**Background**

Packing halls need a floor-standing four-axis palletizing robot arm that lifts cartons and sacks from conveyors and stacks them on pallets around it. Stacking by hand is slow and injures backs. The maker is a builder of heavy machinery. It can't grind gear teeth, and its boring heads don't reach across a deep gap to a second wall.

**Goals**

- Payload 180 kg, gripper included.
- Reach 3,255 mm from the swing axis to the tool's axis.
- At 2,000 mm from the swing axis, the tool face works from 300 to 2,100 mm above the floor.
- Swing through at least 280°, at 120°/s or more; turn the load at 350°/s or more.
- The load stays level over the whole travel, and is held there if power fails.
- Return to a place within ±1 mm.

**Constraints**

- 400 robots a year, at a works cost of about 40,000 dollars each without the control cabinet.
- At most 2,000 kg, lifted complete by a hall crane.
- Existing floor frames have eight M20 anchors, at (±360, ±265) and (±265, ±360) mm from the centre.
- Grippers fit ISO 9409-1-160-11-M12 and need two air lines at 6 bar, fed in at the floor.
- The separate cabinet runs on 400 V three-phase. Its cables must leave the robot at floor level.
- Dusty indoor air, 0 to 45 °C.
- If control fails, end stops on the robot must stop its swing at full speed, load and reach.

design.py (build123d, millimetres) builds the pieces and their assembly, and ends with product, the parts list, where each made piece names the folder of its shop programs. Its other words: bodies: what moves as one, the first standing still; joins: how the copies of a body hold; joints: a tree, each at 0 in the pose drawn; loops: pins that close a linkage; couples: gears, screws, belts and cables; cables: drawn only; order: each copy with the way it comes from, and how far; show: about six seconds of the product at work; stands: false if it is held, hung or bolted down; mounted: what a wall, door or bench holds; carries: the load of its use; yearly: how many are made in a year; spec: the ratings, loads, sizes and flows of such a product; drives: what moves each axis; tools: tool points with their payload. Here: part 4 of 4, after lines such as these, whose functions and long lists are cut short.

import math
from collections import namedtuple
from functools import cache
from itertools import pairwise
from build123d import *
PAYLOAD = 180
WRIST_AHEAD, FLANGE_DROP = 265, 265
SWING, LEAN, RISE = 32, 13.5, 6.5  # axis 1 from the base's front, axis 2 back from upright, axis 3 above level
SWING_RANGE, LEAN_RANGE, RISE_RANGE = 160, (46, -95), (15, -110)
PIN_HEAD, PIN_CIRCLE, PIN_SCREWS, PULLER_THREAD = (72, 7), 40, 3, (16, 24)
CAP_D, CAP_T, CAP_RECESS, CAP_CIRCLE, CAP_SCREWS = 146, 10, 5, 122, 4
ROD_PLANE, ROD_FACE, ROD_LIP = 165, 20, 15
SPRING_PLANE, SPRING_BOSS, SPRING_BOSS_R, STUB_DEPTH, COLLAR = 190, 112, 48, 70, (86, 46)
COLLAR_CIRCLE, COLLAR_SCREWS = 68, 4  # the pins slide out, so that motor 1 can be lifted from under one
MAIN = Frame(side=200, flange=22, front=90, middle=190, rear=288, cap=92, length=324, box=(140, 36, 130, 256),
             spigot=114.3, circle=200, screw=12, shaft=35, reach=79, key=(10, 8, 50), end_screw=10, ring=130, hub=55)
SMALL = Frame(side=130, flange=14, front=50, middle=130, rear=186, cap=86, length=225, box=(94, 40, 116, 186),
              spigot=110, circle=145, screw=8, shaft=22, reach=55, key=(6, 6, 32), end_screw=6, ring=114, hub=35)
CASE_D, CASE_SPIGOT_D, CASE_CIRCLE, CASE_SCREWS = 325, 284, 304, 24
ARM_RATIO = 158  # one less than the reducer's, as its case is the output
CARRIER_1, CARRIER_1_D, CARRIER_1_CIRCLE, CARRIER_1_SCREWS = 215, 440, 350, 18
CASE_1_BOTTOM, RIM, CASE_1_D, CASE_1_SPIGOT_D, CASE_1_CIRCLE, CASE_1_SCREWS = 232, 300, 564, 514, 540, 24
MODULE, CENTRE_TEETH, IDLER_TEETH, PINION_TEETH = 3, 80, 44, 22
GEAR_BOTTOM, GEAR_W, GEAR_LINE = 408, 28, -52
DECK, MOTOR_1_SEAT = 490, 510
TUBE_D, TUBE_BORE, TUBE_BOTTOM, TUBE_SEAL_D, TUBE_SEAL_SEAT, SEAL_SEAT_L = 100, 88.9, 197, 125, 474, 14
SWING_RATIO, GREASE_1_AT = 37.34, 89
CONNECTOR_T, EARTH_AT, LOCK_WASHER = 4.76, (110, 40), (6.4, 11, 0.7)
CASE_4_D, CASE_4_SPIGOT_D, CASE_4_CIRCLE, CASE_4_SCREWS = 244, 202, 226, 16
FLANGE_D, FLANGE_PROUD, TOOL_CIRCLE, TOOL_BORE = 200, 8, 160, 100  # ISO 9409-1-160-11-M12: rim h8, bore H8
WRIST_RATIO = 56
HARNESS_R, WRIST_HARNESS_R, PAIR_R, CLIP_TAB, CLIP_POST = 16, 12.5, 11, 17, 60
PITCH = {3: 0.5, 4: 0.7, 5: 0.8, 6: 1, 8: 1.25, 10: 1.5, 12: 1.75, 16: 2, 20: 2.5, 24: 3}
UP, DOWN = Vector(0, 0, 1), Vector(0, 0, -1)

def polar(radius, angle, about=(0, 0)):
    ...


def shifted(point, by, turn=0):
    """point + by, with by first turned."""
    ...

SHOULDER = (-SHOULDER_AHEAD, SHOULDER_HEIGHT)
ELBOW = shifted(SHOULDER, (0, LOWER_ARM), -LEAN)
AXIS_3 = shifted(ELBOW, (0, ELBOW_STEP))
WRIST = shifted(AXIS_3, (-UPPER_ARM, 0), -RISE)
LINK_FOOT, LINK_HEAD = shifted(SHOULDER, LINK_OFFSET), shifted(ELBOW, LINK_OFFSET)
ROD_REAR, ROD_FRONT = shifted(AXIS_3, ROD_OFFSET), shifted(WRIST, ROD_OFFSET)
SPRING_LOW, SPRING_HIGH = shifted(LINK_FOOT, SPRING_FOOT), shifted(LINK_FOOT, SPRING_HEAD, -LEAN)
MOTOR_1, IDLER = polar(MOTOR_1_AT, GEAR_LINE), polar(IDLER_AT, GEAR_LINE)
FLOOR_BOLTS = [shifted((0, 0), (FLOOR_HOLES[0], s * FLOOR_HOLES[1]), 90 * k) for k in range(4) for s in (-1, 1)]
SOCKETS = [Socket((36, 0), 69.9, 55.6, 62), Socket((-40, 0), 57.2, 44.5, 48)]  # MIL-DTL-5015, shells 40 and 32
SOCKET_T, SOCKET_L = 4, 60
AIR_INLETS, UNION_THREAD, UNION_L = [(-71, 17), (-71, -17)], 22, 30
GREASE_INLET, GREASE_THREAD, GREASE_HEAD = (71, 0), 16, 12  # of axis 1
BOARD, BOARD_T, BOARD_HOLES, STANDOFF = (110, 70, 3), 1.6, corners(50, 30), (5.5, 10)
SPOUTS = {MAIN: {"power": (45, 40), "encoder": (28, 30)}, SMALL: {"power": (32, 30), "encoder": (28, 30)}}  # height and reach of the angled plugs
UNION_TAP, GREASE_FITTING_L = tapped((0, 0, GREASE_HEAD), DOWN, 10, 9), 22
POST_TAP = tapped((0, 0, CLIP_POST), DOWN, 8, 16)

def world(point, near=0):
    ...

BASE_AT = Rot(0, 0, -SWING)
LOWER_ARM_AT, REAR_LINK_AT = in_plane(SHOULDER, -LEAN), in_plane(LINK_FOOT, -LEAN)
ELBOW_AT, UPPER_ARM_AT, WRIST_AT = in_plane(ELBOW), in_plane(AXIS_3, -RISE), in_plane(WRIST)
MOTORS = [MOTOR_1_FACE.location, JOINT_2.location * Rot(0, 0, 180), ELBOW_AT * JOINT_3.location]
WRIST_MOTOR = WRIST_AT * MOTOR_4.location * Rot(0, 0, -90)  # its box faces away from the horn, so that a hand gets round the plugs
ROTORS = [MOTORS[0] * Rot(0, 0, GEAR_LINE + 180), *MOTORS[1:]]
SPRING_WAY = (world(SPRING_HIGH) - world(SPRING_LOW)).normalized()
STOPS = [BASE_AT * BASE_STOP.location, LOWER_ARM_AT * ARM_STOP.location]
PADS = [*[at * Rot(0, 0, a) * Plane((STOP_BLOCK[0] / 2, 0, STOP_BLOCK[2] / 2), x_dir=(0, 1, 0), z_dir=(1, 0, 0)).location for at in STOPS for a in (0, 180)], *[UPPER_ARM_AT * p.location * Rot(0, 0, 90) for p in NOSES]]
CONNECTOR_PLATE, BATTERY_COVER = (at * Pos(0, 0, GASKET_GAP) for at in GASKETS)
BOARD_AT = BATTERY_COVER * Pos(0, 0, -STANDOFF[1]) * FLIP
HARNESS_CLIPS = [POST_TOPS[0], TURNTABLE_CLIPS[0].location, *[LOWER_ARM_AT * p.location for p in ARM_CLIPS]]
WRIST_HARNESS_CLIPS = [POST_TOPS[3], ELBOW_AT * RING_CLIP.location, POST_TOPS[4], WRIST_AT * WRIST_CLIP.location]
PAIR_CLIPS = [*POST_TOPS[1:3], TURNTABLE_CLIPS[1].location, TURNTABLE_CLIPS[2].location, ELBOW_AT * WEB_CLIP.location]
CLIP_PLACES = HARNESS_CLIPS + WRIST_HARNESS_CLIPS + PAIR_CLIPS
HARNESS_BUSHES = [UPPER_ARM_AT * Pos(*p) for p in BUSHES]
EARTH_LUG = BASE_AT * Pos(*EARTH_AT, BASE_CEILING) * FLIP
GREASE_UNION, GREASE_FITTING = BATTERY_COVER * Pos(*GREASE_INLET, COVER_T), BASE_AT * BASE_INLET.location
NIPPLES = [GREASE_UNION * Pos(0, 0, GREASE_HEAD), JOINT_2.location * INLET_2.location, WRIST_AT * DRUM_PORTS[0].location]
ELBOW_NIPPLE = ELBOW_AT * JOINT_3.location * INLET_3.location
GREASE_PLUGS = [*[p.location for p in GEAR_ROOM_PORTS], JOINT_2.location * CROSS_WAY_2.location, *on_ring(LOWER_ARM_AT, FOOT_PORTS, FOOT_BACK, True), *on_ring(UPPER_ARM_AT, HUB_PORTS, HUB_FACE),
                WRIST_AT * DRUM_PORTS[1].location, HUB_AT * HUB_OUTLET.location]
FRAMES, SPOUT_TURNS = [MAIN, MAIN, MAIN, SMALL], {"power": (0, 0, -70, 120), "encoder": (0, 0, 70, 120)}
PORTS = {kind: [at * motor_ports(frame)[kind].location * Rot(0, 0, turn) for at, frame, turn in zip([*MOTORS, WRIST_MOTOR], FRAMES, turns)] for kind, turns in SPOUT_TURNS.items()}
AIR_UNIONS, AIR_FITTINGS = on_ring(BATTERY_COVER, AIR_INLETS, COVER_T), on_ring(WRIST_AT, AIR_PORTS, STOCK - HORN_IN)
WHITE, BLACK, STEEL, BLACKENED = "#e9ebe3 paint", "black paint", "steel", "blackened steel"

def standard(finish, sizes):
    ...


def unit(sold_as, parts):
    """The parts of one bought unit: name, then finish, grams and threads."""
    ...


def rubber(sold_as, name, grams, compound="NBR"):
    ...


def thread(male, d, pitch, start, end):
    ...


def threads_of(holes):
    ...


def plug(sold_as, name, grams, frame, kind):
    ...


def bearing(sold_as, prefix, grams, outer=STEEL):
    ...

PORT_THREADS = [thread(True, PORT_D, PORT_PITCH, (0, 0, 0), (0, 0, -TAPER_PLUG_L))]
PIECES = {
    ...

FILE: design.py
    **bearing("double-row ball bearing 3207-2RS C3, 35 x 72 x 27", "Eye bearing", 440, BLACKENED),
    **bearing("BEARING 6205", "Idler bearing", 130),
    **bearing("ball bearing 6826, 130 x 165 x 18", "Centre bearing", 900),
    **rubber("lip seal 75 x 100 x 10", "Pivot seal", 45), **rubber("lip seal 100 x 125 x 12", "Tube seal", 70),
    **rubber("lip seal 55 x 78 x 12, FKM, for 10 m/s", "Input seal", 40, "FKM"), **rubber("lip seal 35 x 52 x 8, FKM, for 7 m/s", "Wrist input seal", 15, "FKM"),
    **rubber("lip seal 75 x 100 x 10, FKM, for 13 m/s", "Pinion seal", 50, "FKM"),
    **standard("black rubber", {"Swing O-ring": "ORING 250x3", "Flange O-ring": "ORING 130x3", "Wrist motor O-ring": "ORING 114x3", "Hub O-ring": "ORING 90x3",
                                "Swing case O-ring": "ORING 509x3", "Arm case O-ring": "ORING 279x3", "Wrist case O-ring": "ORING 197x3"}),
    **rubber("split cable bush for a hole of 44, bore 25", "Harness bush", 40),
    "Tube liner": {"bought": "flanged nylon cable bush for a bore of 88.9, 100 long", "material": "PA6", "finish": "black plastic", "grams": 130},
    **unit("bearing shim ring 90 x 100 x 0.5", {"Pivot shim": (STEEL, 6)}),
    **unit("parallel key DIN 6885 A 10 x 8 x 50", {"Motor key": (STEEL, 30)}), **unit("parallel key DIN 6885 A 6 x 6 x 32", {"Wrist motor key": (STEEL, 9)}),
    **plug("keyed angled power plug, size M40, 4 + 2 poles, 630 V 75 A", "Power plug", 380, MAIN, "power"), **plug("keyed angled encoder plug, 10 poles", "Encoder plug", 60, MAIN, "encoder"),

    **plug("keyed angled power plug, size M23, 4 + 2 poles, 630 V 30 A", "Wrist power plug", 110, SMALL, "power"), **plug("keyed angled encoder plug, 10 poles, for the 130 frame", "Wrist encoder plug", 50, SMALL, "encoder"),
    **unit("keyed wall socket MS3100 40-10 with cable clamp, 500 V, 29 poles, 13 of them of size 8 or 4, for 73 A or more", {"Motor socket": ("dark grey paint", 450)}),
    **unit("keyed wall socket MS3100 32-7 with cable clamp, 35 poles", {"Signal socket": ("dark grey paint", 250)}),
    **unit("earth ring lug DIN 46234, M6, 6 mm2", {"Earth lug": ("zinc steel", 3)}), **unit("toothed lock washer DIN 6797 A 6.4", {"Earth lock washer": ("zinc steel", 0.4)}),
    **unit("push-in bulkhead union M22 x 1, for air tube 12", {"Air union": ("brass", 70, [thread(True, UNION_THREAD, 1, (0, 0, 0), (0, 0, 4 - UNION_L))]),
                                                             "Air union nut": ("brass", 12, [thread(False, UNION_THREAD, 1, (0, 0, 0), (0, 0, 6))])}),
    **unit("push-in air fitting M12 x 1.75 with coated thread, for tube 12", {"Air fitting": ("brass", 60, [thread(True, 12, PITCH[12], (0, 0, 0), (0, 0, -11))])}),
    **unit("push-in bulkhead union M16 x 1, tapped M10, for grease tube 8", {"Grease union": ("zinc steel", 55, [thread(True, GREASE_THREAD, 1, (0, 0, 0), (0, 0, 4 - UNION_L)), *threads_of([UNION_TAP])]),
                                                                            "Grease union nut": ("zinc steel", 10, [thread(False, GREASE_THREAD, 1, (0, 0, 0), (0, 0, 6))])}),
    **unit("push-in fitting M10 x 1.5 with coated thread, for grease tube 8", {"Grease fitting": ("zinc steel", 25, [thread(True, 10, PITCH[10], (0, 0, 0), (0, 0, -10))])}),
    **unit("grease nipple DIN 71412 M10", {"Grease nipple": ("zinc steel", 8, [thread(True, 10, PITCH[10], (0, 0, 0), (0, 0, -7))])}),
    **unit("grease nipple DIN 71412 M12", {"Elbow grease nipple": ("zinc steel", 12, [thread(True, 12, PITCH[12], (0, 0, 0), (0, 0, -7))])}),
    **unit("taper screw plug DIN 906 M10 x 1, with coated thread", {"Grease plug": (BLACKENED, 3, PORT_THREADS)}),
    **unit("gearbox relief valve M10 x 1 taper, opens at 0.2 bar", {"Relief valve": ("brass", 14, PORT_THREADS)}),
    **unit("floor anchor bolt M20, class 12.9", {"Floor bolt": (BLACKENED, 180)}),
    **unit("rubber-lined clip DIN 3016, 32", {"Harness clip": ("zinc steel", 42)}), **unit("rubber-lined clip DIN 3016, 25", {"Wrist harness clip": ("zinc steel", 34)}),
    **unit("rubber-lined clip DIN 3016, 22", {"Cable clip": ("zinc steel", 30)}),
    **unit("hexagon spacer M8 x 60, male and female", {"Clip post": ("zinc steel", 65, [thread(True, 8, PITCH[8], (0, 0, 0), (0, 0, -12)), *threads_of([POST_TAP])])}),
    **unit("hexagon spacer M3 x 10, tapped through", {"Standoff": ("brass", 2, [thread(False, 3, PITCH[3], (0, 0, 0), (0, 0, STANDOFF[1]))])}),
    **unit("slotted spring pin ISO 8752 10 x 24", {"Dowel": (STEEL, 9)}), **unit("slotted spring pin ISO 8752 10 x 60", {"Flange dowel": (STEEL, 23)}),
    **standard(STEEL, {"Stop dowel": "ISO2338 25x45", "Board screw": "ISO7045 M3x6"}),
    **standard(WHITE, {"Pivot cap screw": "ISO10642 M8x25", "Cover screw": "ISO7380 M6x16", "Rod cap screw": "ISO7380 M6x20", "Spring pin screw": "ISO4762 M8x55"}),
    **standard("zinc steel", {"End screw": "ISO10642 M10x30", "Rod pin screw": "ISO4762 M8x20", "Wrist case screw": "ISO4762 M10x60", "Socket screw": "ISO4762 M4x8", "Earth screw": "ISO4762 M6x12"}),
    **standard(BLACKENED, {"Base screw": "ISO4762 M16x60", "Turntable screw": "ISO4762 M12x70", "Carrier screw": "ISO4762 M16x50", "Case screw": "ISO4762 M12x65",
                           "Motor screw": "ISO4762 M12x40", "Wrist motor screw": "ISO4762 M8x25", "Eye screw": "ISO4762 M8x25", "Hub screw": "ISO4762 M12x60", "Idler screw": "ISO4762 M12x80",
                           "Input screw": "ISO4762 M10x55", "Wrist input screw": "ISO4762 M6x40", "Pinion screw": "ISO10642 M10x55", "Centre gear screw": "ISO10642 M8x40",
                           "Pin plate screw": "ISO10642 M10x30", "Stop screw": "ISO4762 M10x40", "Dog screw": "ISO4762 M16x130", "Clip screw": "ISO4762 M8x16"}),
}


def the(name, *numbers):
    return [f"{name}-{k}" for k in numbers or (1,)]


def run(name, count, which=1):
    """The which-th set of count copies."""
    return the(name, *range((which - 1) * count + 1, which * count + 1))


def all_of(number, *names):
    return [f"{name}-{number}" for name in names]


def lug_side(k):
    return all_of(k, "Pivot pin", "Pin plate") + run("Pin plate screw", PIN_SCREWS, k) + run("Pivot spacer", 2, k) + run("Pivot bearing cone", 2, k)


def fork_side(k):
    return run("Pivot seal", 2, k) + run("Pivot bearing cup", 2, k) + run("Pivot shim", 2, k) + run("Pivot cap", 2, k) + run("Pivot cap screw", 2 * CAP_SCREWS, k)


def pin_end(k):
    return all_of(k, "Eye bearing inner ring", "End washer", "End screw")


def spring_pin(k):
    return the("Spring pin", k) + run("Spring pin screw", COLLAR_SCREWS, k) + pin_end(k + 2)


CLIPS = run("Harness clip", len(HARNESS_CLIPS)) + run("Wrist harness clip", len(WRIST_HARNESS_CLIPS)) + run("Cable clip", len(PAIR_CLIPS))


def clips(*numbers):
    return [copy for k in numbers for copy in (CLIPS[k - 1], f"Clip screw-{k}")]


def motor_case(k):
    return all_of(k, "Motor stator", "Motor brake", "Motor encoder", "Power plug", "Encoder plug", "Flange O-ring") + run("Motor screw", 4, k)


def carrier_side(k):
    return all_of(k, "Arm reducer carrier", "Input seal") + run("Arm reducer disc", 2, k) + run("Carrier screw", 12, k) + the("Flange O-ring", 3 + k) + the("Dowel", 1 + k)


def case_side(k):
    return all_of(k, "Arm reducer case", "Arm case O-ring") + run("Arm reducer bearing", 2, k) + run("Case screw", CASE_SCREWS, k) + the("Grease plug", 2 * k + 2, 2 * k + 3)


def spring_end(k):
    return the("Spring eye", k) + run("Eye screw", 4, k) + the("Eye bearing outer ring", k + 2)


BODIES = {
    "base": ["Base-1"],
    "turntable": [*all_of(1, "Turntable", "Swing reducer case", "Swing case O-ring", "Centre bearing outer ring", "Tube seal", "Pinion seal", "Relief valve", "Idler shaft", "Idler spacer", "Idler screw", "Stop dog", "Dog screw"),
                  *run("Swing reducer bearing", 2), *run("Turntable screw", CASE_1_SCREWS), *run("Idler bearing inner ring", 2), *run("Grease plug", 3), "Grease nipple-2",
                  *motor_case(1), *motor_case(2), *carrier_side(1), *lug_side(1), *spring_pin(1), *spring_pin(3), *clips(2, 11, 12)],
    "centre gear": [*all_of(1, "Centre gear", "Swing reducer input", "Centre bearing inner ring"), *run("Centre gear screw", 6)],
    "idler": ["Idler gear-1", *run("Idler bearing outer ring", 2)],
    "rotor 1": [*all_of(1, "Motor rotor", "Motor key", "Pinion", "Pinion screw"), "End washer-7"],
    "rotor 2": [*all_of(2, "Motor rotor", "Motor key"), *all_of(1, "Arm reducer input", "Input screw")],
    "lower arm": ["Lower arm-1", *case_side(1), *fork_side(2), "Stop block-2", "Stop dowel-2", *run("Stop pad", 2, 2), *run("Stop screw", 4, 2), *run("Arm cover", 3), *run("Cover screw", 6, 3), *clips(3, 4)],
    "rear link": ["Rear link-1", *fork_side(1), *fork_side(3), *spring_pin(2), *spring_pin(4)],
    "near plunger": [*all_of(1, "Gas spring plunger", "Gas spring bellows", "Gas spring band"), *spring_end(1)],
    "near cylinder": [*all_of(1, "Gas spring cylinder", "Gas spring valve"), *spring_end(2)],
    "far plunger": [*all_of(2, "Gas spring plunger", "Gas spring bellows", "Gas spring band"), *spring_end(3)],
    "far cylinder": [*all_of(2, "Gas spring cylinder", "Gas spring valve"), *spring_end(4)],
    "elbow": ["Elbow housing-1", *motor_case(3), *carrier_side(2), *lug_side(2), *lug_side(3), "Rod pin-1", *run("Rod pin screw", 6), *pin_end(1), "Stop dog-2", "Dog screw-2", "Elbow grease nipple-1", "Clip post-4", *clips(5, 6, 13)],
    "rotor 3": [*all_of(3, "Motor rotor", "Motor key"), *all_of(2, "Arm reducer input", "Input screw")],
    "upper arm": ["Upper arm-1", *case_side(2), *lug_side(4), *run("Harness bush", 2), *run("Stop pad", 2, 3), "Clip post-5", *clips(7)],
    "rod": ["Levelling rod-1", *run("Eye bearing outer ring", 2), *run("Rod cap", 2), *run("Rod cap screw", 8)],
    "wrist": [*all_of(1, "Wrist housing", "Wrist motor stator", "Wrist motor brake", "Wrist motor encoder", "Wrist motor O-ring", "Wrist input seal", "Wrist reducer case", "Wrist case O-ring"),
              *all_of(1, "Wrist power plug", "Wrist encoder plug"), "Grease nipple-3", "Grease plug-8", *run("Wrist motor screw", 4), *run("Wrist reducer bearing", 2), *run("Wrist case screw", CASE_4_SCREWS),
              *fork_side(4), "Rod pin-2", *run("Rod pin screw", 6, 2), *pin_end(2), *run("Air fitting", 2), *clips(8)],
    "rotor 4": all_of(1, "Wrist motor rotor", "Wrist motor key", "Wrist reducer input", "Wrist input screw"),
    "flange": [*all_of(1, "Tool flange", "Output hub", "Wrist reducer carrier", "Hub O-ring"), *run("Wrist reducer disc", 2), *run("Hub screw", 6), "Flange dowel-1", "Grease plug-9"],
}


def pressed(host, copies):
    return [[copy, host, "press"] for copy in copies]


FORKS = ["Rear link-1", "Lower arm-1", "Rear link-1", "Wrist housing-1"]
JOINS = [
    *pressed("Base-1", ["Cable tube-1", "Dowel-1"]), *pressed("Cable tube-1", run("Tube liner", 2)),
    *pressed("Turntable-1", ["Tube seal-1", "Pinion seal-1", "Input seal-1", "Dowel-2"]),
    *pressed("Swing reducer input-1", ["Centre bearing inner ring-1"]), *pressed("Idler gear-1", run("Idler bearing outer ring", 2)),
    *pressed("Upper arm-1", run("Harness bush", 2)), *pressed("Elbow housing-1", ["Input seal-2", "Dowel-3"]),
    *pressed("Wrist housing-1", ["Wrist input seal-1"]), *pressed("Output hub-1", ["Flange dowel-1"]), *[[f"Stop dowel-{k}", f"Stop block-{k}", "press"] for k in (1, 2)],
    # The pivots' seals go in with a stepped drift, which stops on the cap's face.
    *[join for k, fork in enumerate(FORKS, 1) for join in pressed(fork, run("Pivot seal", 2, k)) + pressed(f"Spring eye-{k}", the("Eye bearing outer ring", k + 2))],
    *[[pad, host, "glue"] for k, host in enumerate([*run("Stop block", 2), "Upper arm-1"], 1) for pad in run("Stop pad", 2, k)],
    # Thread locker: listed for the single screws that hold a bearing or a gear. All other screws have it too, and the pinion's end washer a sealant
    *[[f"End screw-{k + 1}", pin, "glue"] for k, pin in enumerate(run("Rod pin", 2) + run("Spring pin", 4))],
    ["Idler screw-1", "Turntable-1", "glue"], ["Pinion screw-1", "Motor rotor-1", "glue"], ["Wrist input screw-1", "Wrist motor rotor-1", "glue"],
    *[[f"Input screw-{k}", f"Motor rotor-{k + 1}", "glue"] for k in (1, 2)],
]

NEAR, FAR, ABOVE, BELOW = [0, -1, 0], [0, 1, 0], [0, 0, 1], [0, 0, -1]
AXIS_4 = shifted(WRIST, (-WRIST_AHEAD, 0))


def hinge(name, on, moves, at, axis, **more):
    return {"name": name, "type": "hinge", "on": on, "moves": moves, "at": list(at), "axis": axis, **more}


JOINTS = [
    hinge("axis 1", "base", "turntable", (0, 0, RIM), ABOVE, range=[-SWING_RANGE - SWING, SWING_RANGE - SWING]),
    hinge("axis 2", "turntable", "lower arm", world(SHOULDER), NEAR, range=[LEAN - end for end in LEAN_RANGE]),
    hinge("elbow pivot", "lower arm", "elbow", world(ELBOW), NEAR),
    # The controller ties axis 3 to axis 2, so that the arms never meet: it goes right down once the lower arm leans 60 forward
    hinge("axis 3", "elbow", "upper arm", world(AXIS_3), FAR, range=[end - RISE for end in RISE_RANGE[::-1]], after={"axis 2": LEAN + 60}),
    hinge("wrist pivot", "upper arm", "wrist", world(WRIST), NEAR),
    hinge("axis 4", "wrist", "flange", world(AXIS_4), BELOW, range=[-360, 360]),
    hinge("link pivot", "turntable", "rear link", world(LINK_FOOT), NEAR),
    hinge("rod pivot", "elbow", "rod", world(ROD_REAR, -ROD_PLANE), NEAR),
    *[joint for side, s in (("near", 1), ("far", -1)) for joint in (
        hinge(f"{side} spring pivot", "turntable", f"{side} plunger", world(SPRING_LOW, s * SPRING_PLANE), NEAR),
        {"name": f"{side} spring stroke", "type": "slide", "on": f"{side} plunger", "moves": f"{side} cylinder", "at": list(world(SPRING_LOW, s * SPRING_PLANE)), "axis": list(SPRING_WAY)})],
    hinge("centre gear", "turntable", "centre gear", (0, 0, GEAR_BOTTOM), ABOVE),
    hinge("idler", "turntable", "idler", (*IDLER, GEAR_BOTTOM), ABOVE),
    hinge("rotor 1", "turntable", "rotor 1", MOTORS[0].position, ABOVE),
    hinge("rotor 2", "turntable", "rotor 2", MOTORS[1].position, NEAR),
    hinge("rotor 3", "elbow", "rotor 3", MOTORS[2].position, FAR),
    hinge("rotor 4", "wrist", "rotor 4", WRIST_MOTOR.position, BELOW),
]
LOOPS = [{"between": pair, "at": list(at), "axis": NEAR} for pair, at in (
    (["rear link", "elbow"], world(LINK_HEAD)), (["rod", "wrist"], world(ROD_FRONT, -ROD_PLANE)),
    (["near cylinder", "rear link"], world(SPRING_HIGH, SPRING_PLANE)), (["far cylinder", "rear link"], world(SPRING_HIGH, -SPRING_PLANE)))]
COUPLES = [
    {"follows": "centre gear", "drive": "axis 1", "ratio": -SWING_RATIO, "between": ["Swing reducer input-1", "Swing reducer carrier-1"], "unit": True},
    {"follows": "idler", "drive": "centre gear", "ratio": -CENTRE_TEETH / IDLER_TEETH, "between": ["Idler gear-1", "Centre gear-1"]},
    {"follows": "rotor 1", "drive": "idler", "ratio": -IDLER_TEETH / PINION_TEETH, "between": ["Pinion-1", "Idler gear-1"]},
    {"follows": "rotor 2", "drive": "axis 2", "ratio": -ARM_RATIO, "between": ["Arm reducer input-1", "Arm reducer case-1"], "unit": True},
    {"follows": "rotor 3", "drive": "axis 3", "ratio": -ARM_RATIO, "between": ["Arm reducer input-2", "Arm reducer case-2"], "unit": True},
    {"follows": "rotor 4", "drive": "axis 4", "ratio": WRIST_RATIO, "between": ["Wrist reducer input-1", "Wrist reducer carrier-1"], "unit": True},
]
# Motor torque x ratio x 0.85, or the reducer's rating where that is less.
# At full reach, weight and payload ask 8700 N m of axis 2; the gas springs give 6800 of it and the drive the rest. Axis 3 holds 3900 N m.
# With the lower arm right back and the upper arm level, the rear link pulls 34 kN and reducer 2 carries 39 kN, of 40.5 that it may at its carrier's face; 2000 N m of lift make it 51.
# The arm's middle plane lies 25 inside that face, between the bearings' centres of pressure, so that 51 kN tilt it with about 9800 N m, of 11000. The controller allows no harder lift there.
# The brakes hold 72 x 158 = 11400 N m: enough for axis 2 even with empty springs.
# At top speed motors 1, 2 and 3 turn at 3170, 3290 and 3420 rpm; with 1.44 N m an ampere their back-EMF is 298 V at most, and that of motor 4 is 268 V.
# Lifting the payload at top speed takes 29 N m, 20 A and 10 kW of motor 3, for under a second; its 5.9 kW is the mean over a cycle.
DRIVES = [
    {"joint": "axis 1", "by": ["Motor stator-1", "Motor rotor-1"], "rated": 4300, "peak": 11500, "speed": 140, "brake": True},
    {"joint": "axis 2", "by": ["Motor stator-2", "Motor rotor-2"], "rated": 4900, "peak": 12250, "speed": 125, "brake": True},
    {"joint": "axis 3", "by": ["Motor stator-3", "Motor rotor-3"], "rated": 4900, "peak": 12250, "speed": 130, "brake": True},
    {"joint": "axis 4", "by": ["Wrist motor stator-1", "Wrist motor rotor-1"], "rated": 450, "peak": 1350, "speed": 400, "brake": True},
]


def put(copies, way=None, travel=120):
    step = {"put": [copies] if isinstance(copies, str) else copies}
    return {**step, "from": [round(v, 6) for v in way], "travel": travel} if way else step


def group(name, *steps):
    return {"group": name, "steps": list(steps)}


def out_of(place, sign=1):
    return list(Plane(place).z_dir * sign)


def motor_group(name, k, prefix, at, gear):
    """A motor with its key, gear and O-ring; gear: the copies that go on its shaft, in turn."""
    n, back = (k if k < 4 else 1), out_of(at, -1)
    return group(name, put(all_of(n, f"{prefix} stator", f"{prefix} rotor", f"{prefix} brake", f"{prefix} encoder")), put(f"{prefix} key-{n}", list(Plane(at).x_dir), 20),
                 *[put(copy, back) for copy in gear], put(f"Flange O-ring-{k}" if k < 4 else "Wrist motor O-ring-1", back, 130))


def plug_steps(k):
    """The leads are plugged in once the motor is in place."""
    return [put(f"{kind.capitalize()} plug-{k}" if k < 4 else f"Wrist {kind} plug-1", out_of(places[k - 1]), 20) for kind, places in PORTS.items()]


def grease_plug_steps(*numbers):
    return [put(f"Grease plug-{k}", out_of(GREASE_PLUGS[k - 1]), 20) for k in numbers]


def nipple_step(k, travel=20):
    return put(f"Grease nipple-{k}", out_of(NIPPLES[k - 1]), travel)


def arm_reducer(k, arm, way):
    parts = all_of(k, "Arm reducer case", "Arm reducer carrier") + run("Arm reducer disc", 2, k) + run("Arm reducer bearing", 2, k)
    return [group(f"arm reducer {k}", put(parts), put(f"Arm case O-ring-{k}", [-v for v in way], 80)), put(arm), put(f"@arm reducer {k}", way, 200), put(run("Case screw", CASE_SCREWS, k), way), put(f"Flange O-ring-{3 + k}", way, 40)]


def pivot_steps(k):
    near, far = 2 * k - 1, 2 * k
    steps = [put(f"Pivot seal-{near}", NEAR, 60), put(f"Pivot seal-{far}", FAR, 60),
             group(f"pin {k}", put(f"Pivot pin-{k}"), put(all_of(near, "Pivot bearing cone", "Pivot bearing cup"), FAR, 230), put(f"Pivot spacer-{near}", FAR, 200)), put(f"@pin {k}", NEAR, 240),
             put(f"Pivot spacer-{far}", FAR, 60), put(all_of(far, "Pivot bearing cone", "Pivot bearing cup"), FAR, 50), put(f"Pin plate-{k}", FAR, 20), put(run("Pin plate screw", PIN_SCREWS, k), FAR, 40)]
    for ear, way in ((near, NEAR), (far, FAR)):
        steps += [put(f"Pivot shim-{ear}", way, 20), put(f"Pivot cap-{ear}", way, 20), put(run("Pivot cap screw", CAP_SCREWS, ear), way, 30)]
    return steps


def eye_bearing(k):
    return all_of(k, "Eye bearing inner ring", "Eye bearing outer ring")


def spring_steps(k, way):
    eyes, up, down = (2 * k - 1, 2 * k), list(SPRING_WAY), list(-SPRING_WAY)
    return [group(f"gas spring {k}", put(all_of(k, "Gas spring plunger", "Gas spring cylinder", "Gas spring bellows", "Gas spring band", "Gas spring valve")),
                  *[step for eye, end in zip(eyes, (down, up)) for step in (put(f"Spring eye-{eye}", end, 30), put(run("Eye screw", 4, eye), end, 40), put(eye_bearing(eye + 2), way, 50))]),
            put(the("Spring pin", *eyes), way), put(run("Spring pin screw", 2 * COLLAR_SCREWS, k), way), put(f"@gas spring {k}", way, 100),
            put(the("End washer", eyes[0] + 2, eyes[1] + 2), way, 20), put(the("End screw", eyes[0] + 2, eyes[1] + 2), way, 40)]


def clip_steps(*numbers, travel=25):
    return [put(copy, out_of(CLIP_PLACES[k - 1]), travel) for k in numbers for copy in clips(k)]


def stop_steps(k):
    along, way = Plane(STOPS[k - 1]).x_dir, out_of(STOPS[k - 1])
    return [group(f"stop {k}", put(f"Stop block-{k}"), put(f"Stop dowel-{k}", out_of(STOPS[k - 1], -1), 30), put(f"Stop pad-{2 * k - 1}", list(along), 20), put(f"Stop pad-{2 * k}", list(-along), 20)),
            put(f"@stop {k}", way, 50), put(run("Stop screw", 4, k), way, 50)]


REAR, FRONT = out_of(CONNECTOR_PLATE), out_of(BATTERY_COVER)
ARM_WAY = list(Plane(LOWER_ARM_AT).y_dir)
ORDER = [
    group("idler", put("Idler gear-1"), *[put(all_of(k, "Idler bearing inner ring", "Idler bearing outer ring"), BELOW, 50) for k in (2, 1)], put("Idler shaft-1", BELOW, 70), put("Idler spacer-1", ABOVE, 40)),
    group("swing reducer", put([*all_of(1, "Swing reducer case", "Swing reducer carrier", "Swing reducer input"), *run("Swing reducer disc", 2), *run("Swing reducer bearing", 2)]),
          put("Centre gear-1", ABOVE, 60), put(run("Centre gear screw", 6), ABOVE, 60), put(all_of(1, "Centre bearing inner ring", "Centre bearing outer ring"), ABOVE, 30), put("Swing O-ring-1", BELOW, 20), put("Swing case O-ring-1", ABOVE, 170)),
    group("turntable", put("Turntable-1"), put("Tube seal-1", BELOW, 200), {"put": ["@idler"], "path": [[0, 0, -50], [*polar(-6, GEAR_LINE), 0], [0, 0, -130]]}, put("Idler screw-1", BELOW, 200), put("@swing reducer", BELOW, 200), put(run("Turntable screw", CASE_1_SCREWS), BELOW),
          put("Stop dog-1", BELOW, 90), put("Dog screw-1", BELOW, 160), put("Dowel-2", FAR, 30), put(["Pinion seal-1", "Relief valve-1"], ABOVE, 30), *grease_plug_steps(1, 2, 3), nipple_step(2, 220)),
    group("pedestal", put("Base-1"), put(["Cable tube-1", "Dowel-1"], ABOVE, 40), put("@turntable", ABOVE, 300), put(run("Base screw", CARRIER_1_SCREWS), BELOW, 250),
          put("Earth lug-1", BELOW, 200), put("Earth lock washer-1", BELOW, 200), put("Earth screw-1", BELOW, 200),
          put(["Tube liner-1", "Grease fitting-1", *run("Clip post", 3)], BELOW, 300), *clip_steps(1, 9, 10, travel=150), put("Tube liner-2", ABOVE)),
    put("@pedestal"),
    *[{"put": [f"Floor bolt-{k + 1}"], "path": [[0, 0, 45], [*shifted((0, 0), p, -SWING), 0]]} for k, p in enumerate(FLOOR_BOLTS)],
    motor_group("motor 1", 1, "Motor", ROTORS[0], ["Pinion-1", "End washer-7", "Pinion screw-1"]),
    put("@motor 1", ABOVE, 660), put(run("Motor screw", 4), ABOVE, 60), *plug_steps(1),
    *stop_steps(1), *clip_steps(2, 11, 12),

    group("lower arm", *arm_reducer(1, "Lower arm-1", NEAR), *stop_steps(2), put(run("Arm cover", 3), FAR, 60), put(run("Cover screw", 6, 3), FAR, 60),
          *clip_steps(3, 4), *grease_plug_steps(4, 5)),
    put("@lower arm", FAR, 500), put(run("Carrier screw", 12), NEAR, 280), put("Input seal-1", NEAR, 230),
    motor_group("motor 2", 2, "Motor", ROTORS[1], ["Arm reducer input-1", "Input screw-1"]),
    put("@motor 2", NEAR, 400), put(run("Motor screw", 4, 2), NEAR, 60), *plug_steps(2),
    put("Rear link-1", ARM_WAY, 200), *pivot_steps(1),

    group("elbow", put("Elbow housing-1"), put(["Rod pin-1", "Dowel-3", "Stop dog-2"], NEAR), put([*run("Rod pin screw", 6), "Dog screw-2"], NEAR, 160), put("Clip post-4", FAR), *clip_steps(13, 5, 6),
          put("Elbow grease nipple-1", out_of(ELBOW_NIPPLE), 20)),
    put("@elbow", ABOVE, 200), *pivot_steps(2), *pivot_steps(3),
    group("upper arm", *arm_reducer(2, "Upper arm-1", FAR), *grease_plug_steps(6, 7), put(run("Harness bush", 2), FAR, 40),
          put("Clip post-5", NEAR, 180), *clip_steps(7, travel=120), *[put(f"Stop pad-{k}", out_of(PADS[k - 1]), 20) for k in (5, 6)]),
    put("@upper arm", NEAR, 250), put(run("Carrier screw", 12, 2), FAR, 250), put("Input seal-2", FAR, 200),
    motor_group("motor 3", 3, "Motor", ROTORS[2], ["Arm reducer input-2", "Input screw-2"]),
    put("@motor 3", FAR, 400), put(run("Motor screw", 4, 3), FAR, 60), *plug_steps(3),

    motor_group("motor 4", 4, "Wrist motor", WRIST_MOTOR, ["Wrist reducer input-1", "Wrist input screw-1"]),
    group("wrist reducer", put([*all_of(1, "Wrist reducer case", "Wrist reducer carrier"), *run("Wrist reducer disc", 2), *run("Wrist reducer bearing", 2)]), put("Wrist case O-ring-1", ABOVE, 50)),
    group("hub", put("Output hub-1"), put("Flange dowel-1", ABOVE, 60), *grease_plug_steps(9)),
    group("wrist", put("Wrist housing-1"), put("Rod pin-2", NEAR), put(run("Rod pin screw", 6, 2), NEAR, 40), put(run("Air fitting", 2), NEAR, 20), *clip_steps(8),
          put("@wrist reducer", BELOW), put(run("Wrist case screw", CASE_4_SCREWS), BELOW),
          put("Hub O-ring-1", BELOW, 20), put("@hub", BELOW, 40), put("Tool flange-1", BELOW, 40), put(run("Hub screw", 6), BELOW),
          put("Wrist input seal-1", ABOVE), put("@motor 4", ABOVE, 200), put(run("Wrist motor screw", 4), ABOVE, 60),
          *plug_steps(4), nipple_step(3), *grease_plug_steps(8)),
    put("@wrist", [-1, 0, 0], 200), *pivot_steps(4),
    group("rod", put("Levelling rod-1"), put(eye_bearing(1), FAR, 50), put(eye_bearing(2), FAR, 50)),
    put("@rod", FAR, 60), put(run("End washer", 2), FAR, 20), put(run("End screw", 2), FAR, 40), put(run("Rod cap", 2), FAR, 20), put(run("Rod cap screw", 8), FAR, 30),
    *spring_steps(1, NEAR), *spring_steps(2, FAR),

    group("connector plate", put("Connector plate-1"), put(["Motor socket-1", "Signal socket-1"], REAR, 80), put(run("Socket screw", 8), REAR, 30)),
    put("Cover gasket-1", REAR, 20), put("@connector plate", REAR, 80), put(run("Cover screw", 6), REAR, 30),
    group("battery cover", put("Battery cover-1"), put(run("Board screw", 4, 2) + run("Air union", 2) + the("Grease union"), FRONT, 40),
          put(run("Standoff", 4) + run("Air union nut", 2) + the("Grease union nut"), out_of(BOARD_AT), 40), nipple_step(1), put("Battery board-1", out_of(BOARD_AT), 20), put(run("Board screw", 4), out_of(BOARD_AT), 20)),
    put("Cover gasket-2", FRONT, 20), put("@battery cover", FRONT, 50), put(run("Cover screw", 6, 2), FRONT, 30),
]


def way(body, frame, *points):
    """Points of a cable on one body, given in a frame; a point with six numbers has its direction too."""
    plane = Plane(frame)
    return [(body, plane.from_local_coords(Vector(p[:3])), plane.from_local_coords(Vector(p[3:])) - plane.origin if p[3:] else None) for p in points]


def headed(route):
    """Where a point has no direction, it takes the mean of the way in and the way out."""
    places = [route[0][1], *[at for _, at, _ in route], route[-1][1]]
    return [(body, at, (heading or sum((v.normalized() for v in (at - places[k], places[k + 2] - at) if v.length), Vector())).normalized()) for k, (body, at, heading) in enumerate(route)]


def strand(trunk, radius, angle):
    """One cable of a bundle, which keeps its place beside the trunk line."""
    across, route = Vector(1, 0, 0), []
    for body, at, heading in headed(trunk):
        across = (across - heading * across.dot(heading)).normalized()
        u, v = polar(radius, angle)
        route.append((body, at + across * u + heading.cross(across) * v, heading))
    return route


def cable(d, *routes, finish="black rubber"):
    return {"d": d, "finish": finish, "through": [[body, [round(v, 1) for v in at], [round(v, 3) for v in heading]] for body, at, heading in headed([p for route in routes for p in route])]}


def into_plug(body, kind, k):
    height, reach = SPOUTS[FRAMES[k - 1]][kind]
    return way(body, PORTS[kind][k - 1], (reach, 0, height, -1, 0, 0))


def from_socket(kind, angle):
    at = SOCKETS[kind == "encoder"].at
    return way("base", CONNECTOR_PLATE, (*polar(12, angle, at), CONNECTOR_T - SOCKET_L, 0, 0, -1))


def up_the_tube(x, y):
    return way("base", Pos(), (x, y, TUBE_BOTTOM - 12, 0, 0, 1)) + way("turntable", Pos(), (x, y, DECK + 8, 0, 0, 1))


def in_clip(body, clip, sign, r, beside=0):
    """Through a clip's ring, along its y or against it."""
    return way(body, clip, *[(r + CLIP_TAB + beside, sign * y, r + 3, 0, sign, 0) for y in (-12, 12)])


def service_loop(frame, radius, pitch):
    """One turn of slack in the base, about the frame's z, from its x axis."""
    return way("base", frame, *[(*polar(radius, a), pitch * a / 360, *polar(2 * math.pi * radius, a + 90), pitch) for a in range(0, 361, 60)])


def in_bush(k, sign):
    return way("upper arm", HARNESS_BUSHES[k], *[(0, 0, 12 + sign * z, 0, 0, sign) for z in (-16, 16)])


# The arm's harness is clamped on both sides of every joint. It twists in the tube, passes the shoulder, the elbow's pivot and the wrist's
# close to their axes, and hangs in a loop that unrolls round the elbow's ring
ARM_TRUNK = [*in_clip("base", HARNESS_CLIPS[0], -1, HARNESS_R), *up_the_tube(0, 16), *way("turntable", Pos(), (-4, 36, 556), (-12, 90, 572), (-18, 140, 528)),
             *in_clip("turntable", HARNESS_CLIPS[1], -1, HARNESS_R), *way("turntable", Pos(), (-40, 275, 555), (-120, 285, 680)), *way("lower arm", LOWER_ARM_AT, (20, 20, -215), (0, 250, -150)),
             *in_clip("lower arm", HARNESS_CLIPS[2], -1, HARNESS_R), *in_clip("lower arm", HARNESS_CLIPS[3], -1, HARNESS_R),
             *way("lower arm", LOWER_ARM_AT, (-10, 1000, -140), (-30, 1170, -185)), *way("elbow", ELBOW_AT, (50, 30, -200), (180, 90, -170))]
WRIST_TRUNK = [*way("elbow", ELBOW_AT, (230, 200, -122)), *in_clip("elbow", WRIST_HARNESS_CLIPS[0], 1, WRIST_HARNESS_R), *way("elbow", ELBOW_AT, (175, 435, -84), (50, 482, -66), (-66, 470, -32)),
               *in_clip("elbow", WRIST_HARNESS_CLIPS[1], 1, WRIST_HARNESS_R), *way("elbow", ELBOW_AT, (-220, 350, 32), (-315, 338, 36), (-385, 392, 44), (-362, 466, 52), (-282, 476, 60)),
               *way("upper arm", UPPER_ARM_AT, (-230, 169, 90)), *in_bush(0, 1), *way("upper arm", UPPER_ARM_AT, (-226, 161, 216), (-270, 143, 238), (-365, 108, 218)),
               *in_clip("upper arm", WRIST_HARNESS_CLIPS[2], 1, WRIST_HARNESS_R), *way("upper arm", UPPER_ARM_AT, (-850, 68, 128), (-1050, 46, 66), (-1160, 34, 40)),
               *in_bush(1, -1), *way("upper arm", UPPER_ARM_AT, (-1235, 28, -125), (-1360, 10, -175)), *way("wrist", WRIST_AT, (-10, -5, -185), (-112, -14, -166)),
               *in_clip("wrist", WRIST_HARNESS_CLIPS[3], -1, WRIST_HARNESS_R), *way("wrist", WRIST_AT, (-158, 114, -134), (-152, 152, -88))]
POWER, WRIST_POWER, SIGNAL, AIR, GREASE = 14, 10, 8, 12, 8
PAIR = {"power": POWER, "encoder": SIGNAL}
BESIDE = {"power": -SIGNAL / 2, "encoder": POWER / 2}  # a motor's two cables in their clip


def to_wrist(d, angle, later):
    """A line lies against the clips' lining: at that angle among the arm's six, and at the later one among the wrist's four."""
    trunk, fork = ARM_TRUNK + WRIST_TRUNK, len(ARM_TRUNK)
    return strand(trunk, HARNESS_R - d / 2, angle)[:fork] + strand(trunk, WRIST_HARNESS_R - d / 2, later)[fork:]


def to_harness(kind, angle):
    """From a socket round to the harness's clip in the base."""
    aside, down = polar(14, angle)
    y = 44 if kind == "power" else 0
    return from_socket(kind, angle) + way("base", BASE_AT, (200, y + aside, 104 + down), (122, y / 2 + 104 + aside, 100 + down), (44, y / 4 + 168 + aside, 100 + down))


def to_motor_1(kind, x, y):
    out = BESIDE[kind]
    rear = [(306, -70, 545), (292, -130, 610)] if kind == "power" else [(306, -150, 530), (296, -255, 570), (290, -286, 640)]
    return [*from_socket(kind, 180), *in_clip("base", PAIR_CLIPS[0], -1, PAIR_R, -out), *up_the_tube(x, y),
            *way("turntable", Pos(), (x + 22, y + 28, 580 + out), (85, 70 - out, 570 + out), (140, 106 - out, 518)), *in_clip("turntable", PAIR_CLIPS[2], 1, PAIR_R, out),
            *way("turntable", Pos(), (285 - out, 85 - out, 512), (316 - out, 5, 520), *rear), *into_plug("turntable", kind, 1)]


def to_motor_2(kind, x, y):
    out = BESIDE[kind]
    recess = [(-345, -160, 668), (-388, -166, 683), (-411, -208, 704)] if kind == "power" else [(-358, -150, 662), (-398, -126, 692), (-416, -122, 760), (-416, -148, 832), (-414, -210, 853)]
    return [*from_socket(kind, 270), *way("base", BASE_AT, (230, -30 - 5 * out, 92), (160, -92 - out, 96)), *in_clip("base", PAIR_CLIPS[1], -1, PAIR_R, -out), *up_the_tube(x, y),
            *way("turntable", Pos(), (x + 14, y - 4, 560), (50, -58, 626 - out)), *in_clip("turntable", PAIR_CLIPS[3], 1, PAIR_R, out),
            *way("turntable", Pos(), (-72, -110, 632 - out), (-108, -142, 600 - out), (-160, -176 + out, 574 - out), (-240, -182 + 1.4 * out, 575), (-300, -182 + 1.4 * out, 630), *recess), *into_plug("turntable", kind, 2)]


def to_motor_3(kind, angle):
    out = BESIDE[kind]
    over_rim = [(204, 246, -84), (194, 205, -155)] if kind == "power" else [(204, 284, -78), (192, 320, -155)]
    return [*to_harness(kind, 0), *strand(ARM_TRUNK, HARNESS_R - PAIR[kind] / 2, angle), *way("elbow", ELBOW_AT, (300, 170, -150 - out), (365, 245 + out, -85 - out)), *in_clip("elbow", PAIR_CLIPS[4], -1, PAIR_R, out),
            *way("elbow", ELBOW_AT, *over_rim), *into_plug("elbow", kind, 3)]


# Air hoses, grease tube and battery lead each lie in one loose turn behind the battery cover. It comes out 150 on them, so that a hand reaches the cell and the unions' collets
AIR_LOOPS = [service_loop(BASE_AT * Plane((-200, 8, 136 - 16 * k), x_dir=(0, 1, 0), z_dir=DOWN).location, 60, 36) for k in (0, 1)]
GREASE_LOOP = service_loop(BASE_AT * Plane((-165, -80, 78), x_dir=UP, z_dir=(0, 1, 0)).location, 48, 14)
BATTERY_LOOP = service_loop(BASE_AT * Plane((-50, 10, 52), x_dir=(0, -1, 0), z_dir=UP).location, 45, 12)


def air_line(k, *angles):
    inlet = way("base", AIR_UNIONS[k], (0, 0, -UNION_L, 0, 0, -1)) + AIR_LOOPS[k] + way("base", BASE_AT, *[(*polar(58, a, (-66, 132)), 106 - 16 * k) for a in (170, 130, 90, 45)])
    outlet = way("wrist", WRIST_AT, (-205, 205 - 10 * k, -58)) + way("wrist", AIR_FITTINGS[k], (105, 30 + 40 * k, 52), (44, 8 + 16 * k, 78), (0, 0, 30, 0, 0, -1))
    return cable(AIR, inlet, to_wrist(AIR, *angles), outlet)

# The controller stands in its own cabinet, with the breaker, the four servo amplifiers and the two-channel stop circuit; the cables end at the base.
# The robot works inside a fence, whose gate switch is in that circuit.
#   Motor rail: 400 V three-phase, 12 kVA over a cycle and 45 at peak, from the amplifiers through the motor socket; a stop opens its contactors.
#   Brake rail: 24 V, 6 A, from the safety relay through the motor socket; a stop drops it, and the springs close the brakes.
#   Encoder rail: 5 V, 0.6 A, through the signal socket; when it is off, the 3.6 V cell on the battery board keeps the turn counts.
#   Motors 1, 2, 3: amplifiers 1, 2, 3 (26 A, 70 A peak); a cable of 4 x 6 mm2 each, with a pair of 0.75 mm2 for the brake (1.4 A). Their plugs bear 75 A, the socket's poles 73 A.
#   Motor 4: amplifier 4 (8 A, 25 A peak); a cable of 4 x 1.5 mm2, with a pair of 0.5 mm2 for the brake (0.8 A). Its plug bears 30 A.
#   Encoders 1 to 4: serial inputs 1 to 4; a shielded cable of three pairs each (5 V, data, cell). They report the windings' thermal protectors too.
#   Battery board: a lead of four pairs to the signal socket, where it meets the encoders' cell pairs.
#   Air for the gripper: two hoses of 12 x 8, from the unions at the base's front to the ports in the wrist's horn. They are listed as cables, as is the grease tube of axis 1
#   Protective earth: the fourth core of each motor's cable, and 6 mm2 from the motor socket, whose shell is earthed, to a bare face in the base.
CABLES = [
    cable(POWER, to_motor_1("power", 23, -19)),
    cable(SIGNAL, to_motor_1("encoder", 11, -31)),
    cable(POWER, to_motor_2("power", -21, -21)),
    cable(SIGNAL, to_motor_2("encoder", -6, -32)),
    cable(POWER, to_motor_3("power", 0)),
    cable(SIGNAL, to_motor_3("encoder", 62)),
    cable(WRIST_POWER, to_harness("power", 90), to_wrist(WRIST_POWER, 180, 180), way("wrist", WRIST_AT, (-165, 152, 0)), into_plug("wrist", "power", 4)),
    cable(SIGNAL, to_harness("encoder", 90), to_wrist(SIGNAL, 298, 0), way("wrist", WRIST_AT, (-172, 140, -20), (-222, 142, 36)), into_plug("wrist", "encoder", 4)),
    air_line(0, 116, 80), air_line(1, 244, 280),
    cable(GREASE, way("base", GREASE_UNION, (0, 0, -UNION_L, 0, 0, -1)), GREASE_LOOP, way("base", BASE_AT, (-110, -56, 122, 1, 0.3, 0)), way("base", GREASE_FITTING, (0, 0, GREASE_FITTING_L, 0, 0, -1))),
    cable(6, way("base", BOARD_AT, (30, 0, 8, 0, 0, 1)), way("base", BASE_AT, (-285, -30, 82), (-210, -32, 52)), BATTERY_LOOP, way("base", BASE_AT, (180, -60, 70)), way("base", CONNECTOR_PLATE, (*SOCKETS[1].at, CONNECTOR_T - SOCKET_L, 0, 0, 1))),
    cable(5, way("base", CONNECTOR_PLATE, (*SOCKETS[0].at, CONNECTOR_T - SOCKET_L, 0, 0, -1)), way("base", EARTH_LUG, (100, -10, 50), (52, 0, 26), (20, 0, 3, -1, 0, 0)), finish="#8fb82a plastic"),
]

product = {
    "name": "Four-axis palletizing robot, 180 kg",
    "yearly": 400,
    "pieces": PIECES, "bodies": BODIES, "joins": JOINS, "joints": JOINTS, "loops": LOOPS, "couples": COUPLES, "drives": DRIVES, "order": ORDER, "cables": CABLES,
    "tools": [{"on": "Tool flange-1", "at": list(world(shifted(AXIS_4, (0, -FLANGE_DROP)))), "payload_kg": PAYLOAD}],
    "stands": False, "mounted": ["Base-1", *run("Floor bolt", 8)],
    "show": [{"move": {"axis 2": 40, "axis 3": -62}, "seconds": 1.2},
             {"move": {"axis 2": 22, "axis 3": -25}, "seconds": 0.7},
             {"move": {"axis 1": -170, "axis 4": 180}, "seconds": 1.5},
             {"move": {"axis 2": 75, "axis 3": -45}, "seconds": 1},
             {"move": {"axis 2": 20, "axis 3": -10}, "seconds": 0.8},
             {"move": {"axis 1": 0, "axis 2": 0, "axis 3": 0, "axis 4": 0}, "seconds": 1.5}],
    "carries": [{"on": ["Tool flange-1"], "newtons": round(PAYLOAD * 9.81)}],
    "spec": {"grams": 1600000, "mates": [["Tool flange-1", f"PCD {TOOL_CIRCLE}"]], "volts": 400,
             "flows": [{"of": "air", "bar": 6, "bore": 8, "in": list((union * Pos(0, 0, 14)).position), "out": list((fitting * Pos(0, 0, -38)).position)} for union, fitting in zip(AIR_UNIONS, AIR_FITTINGS)]},
}
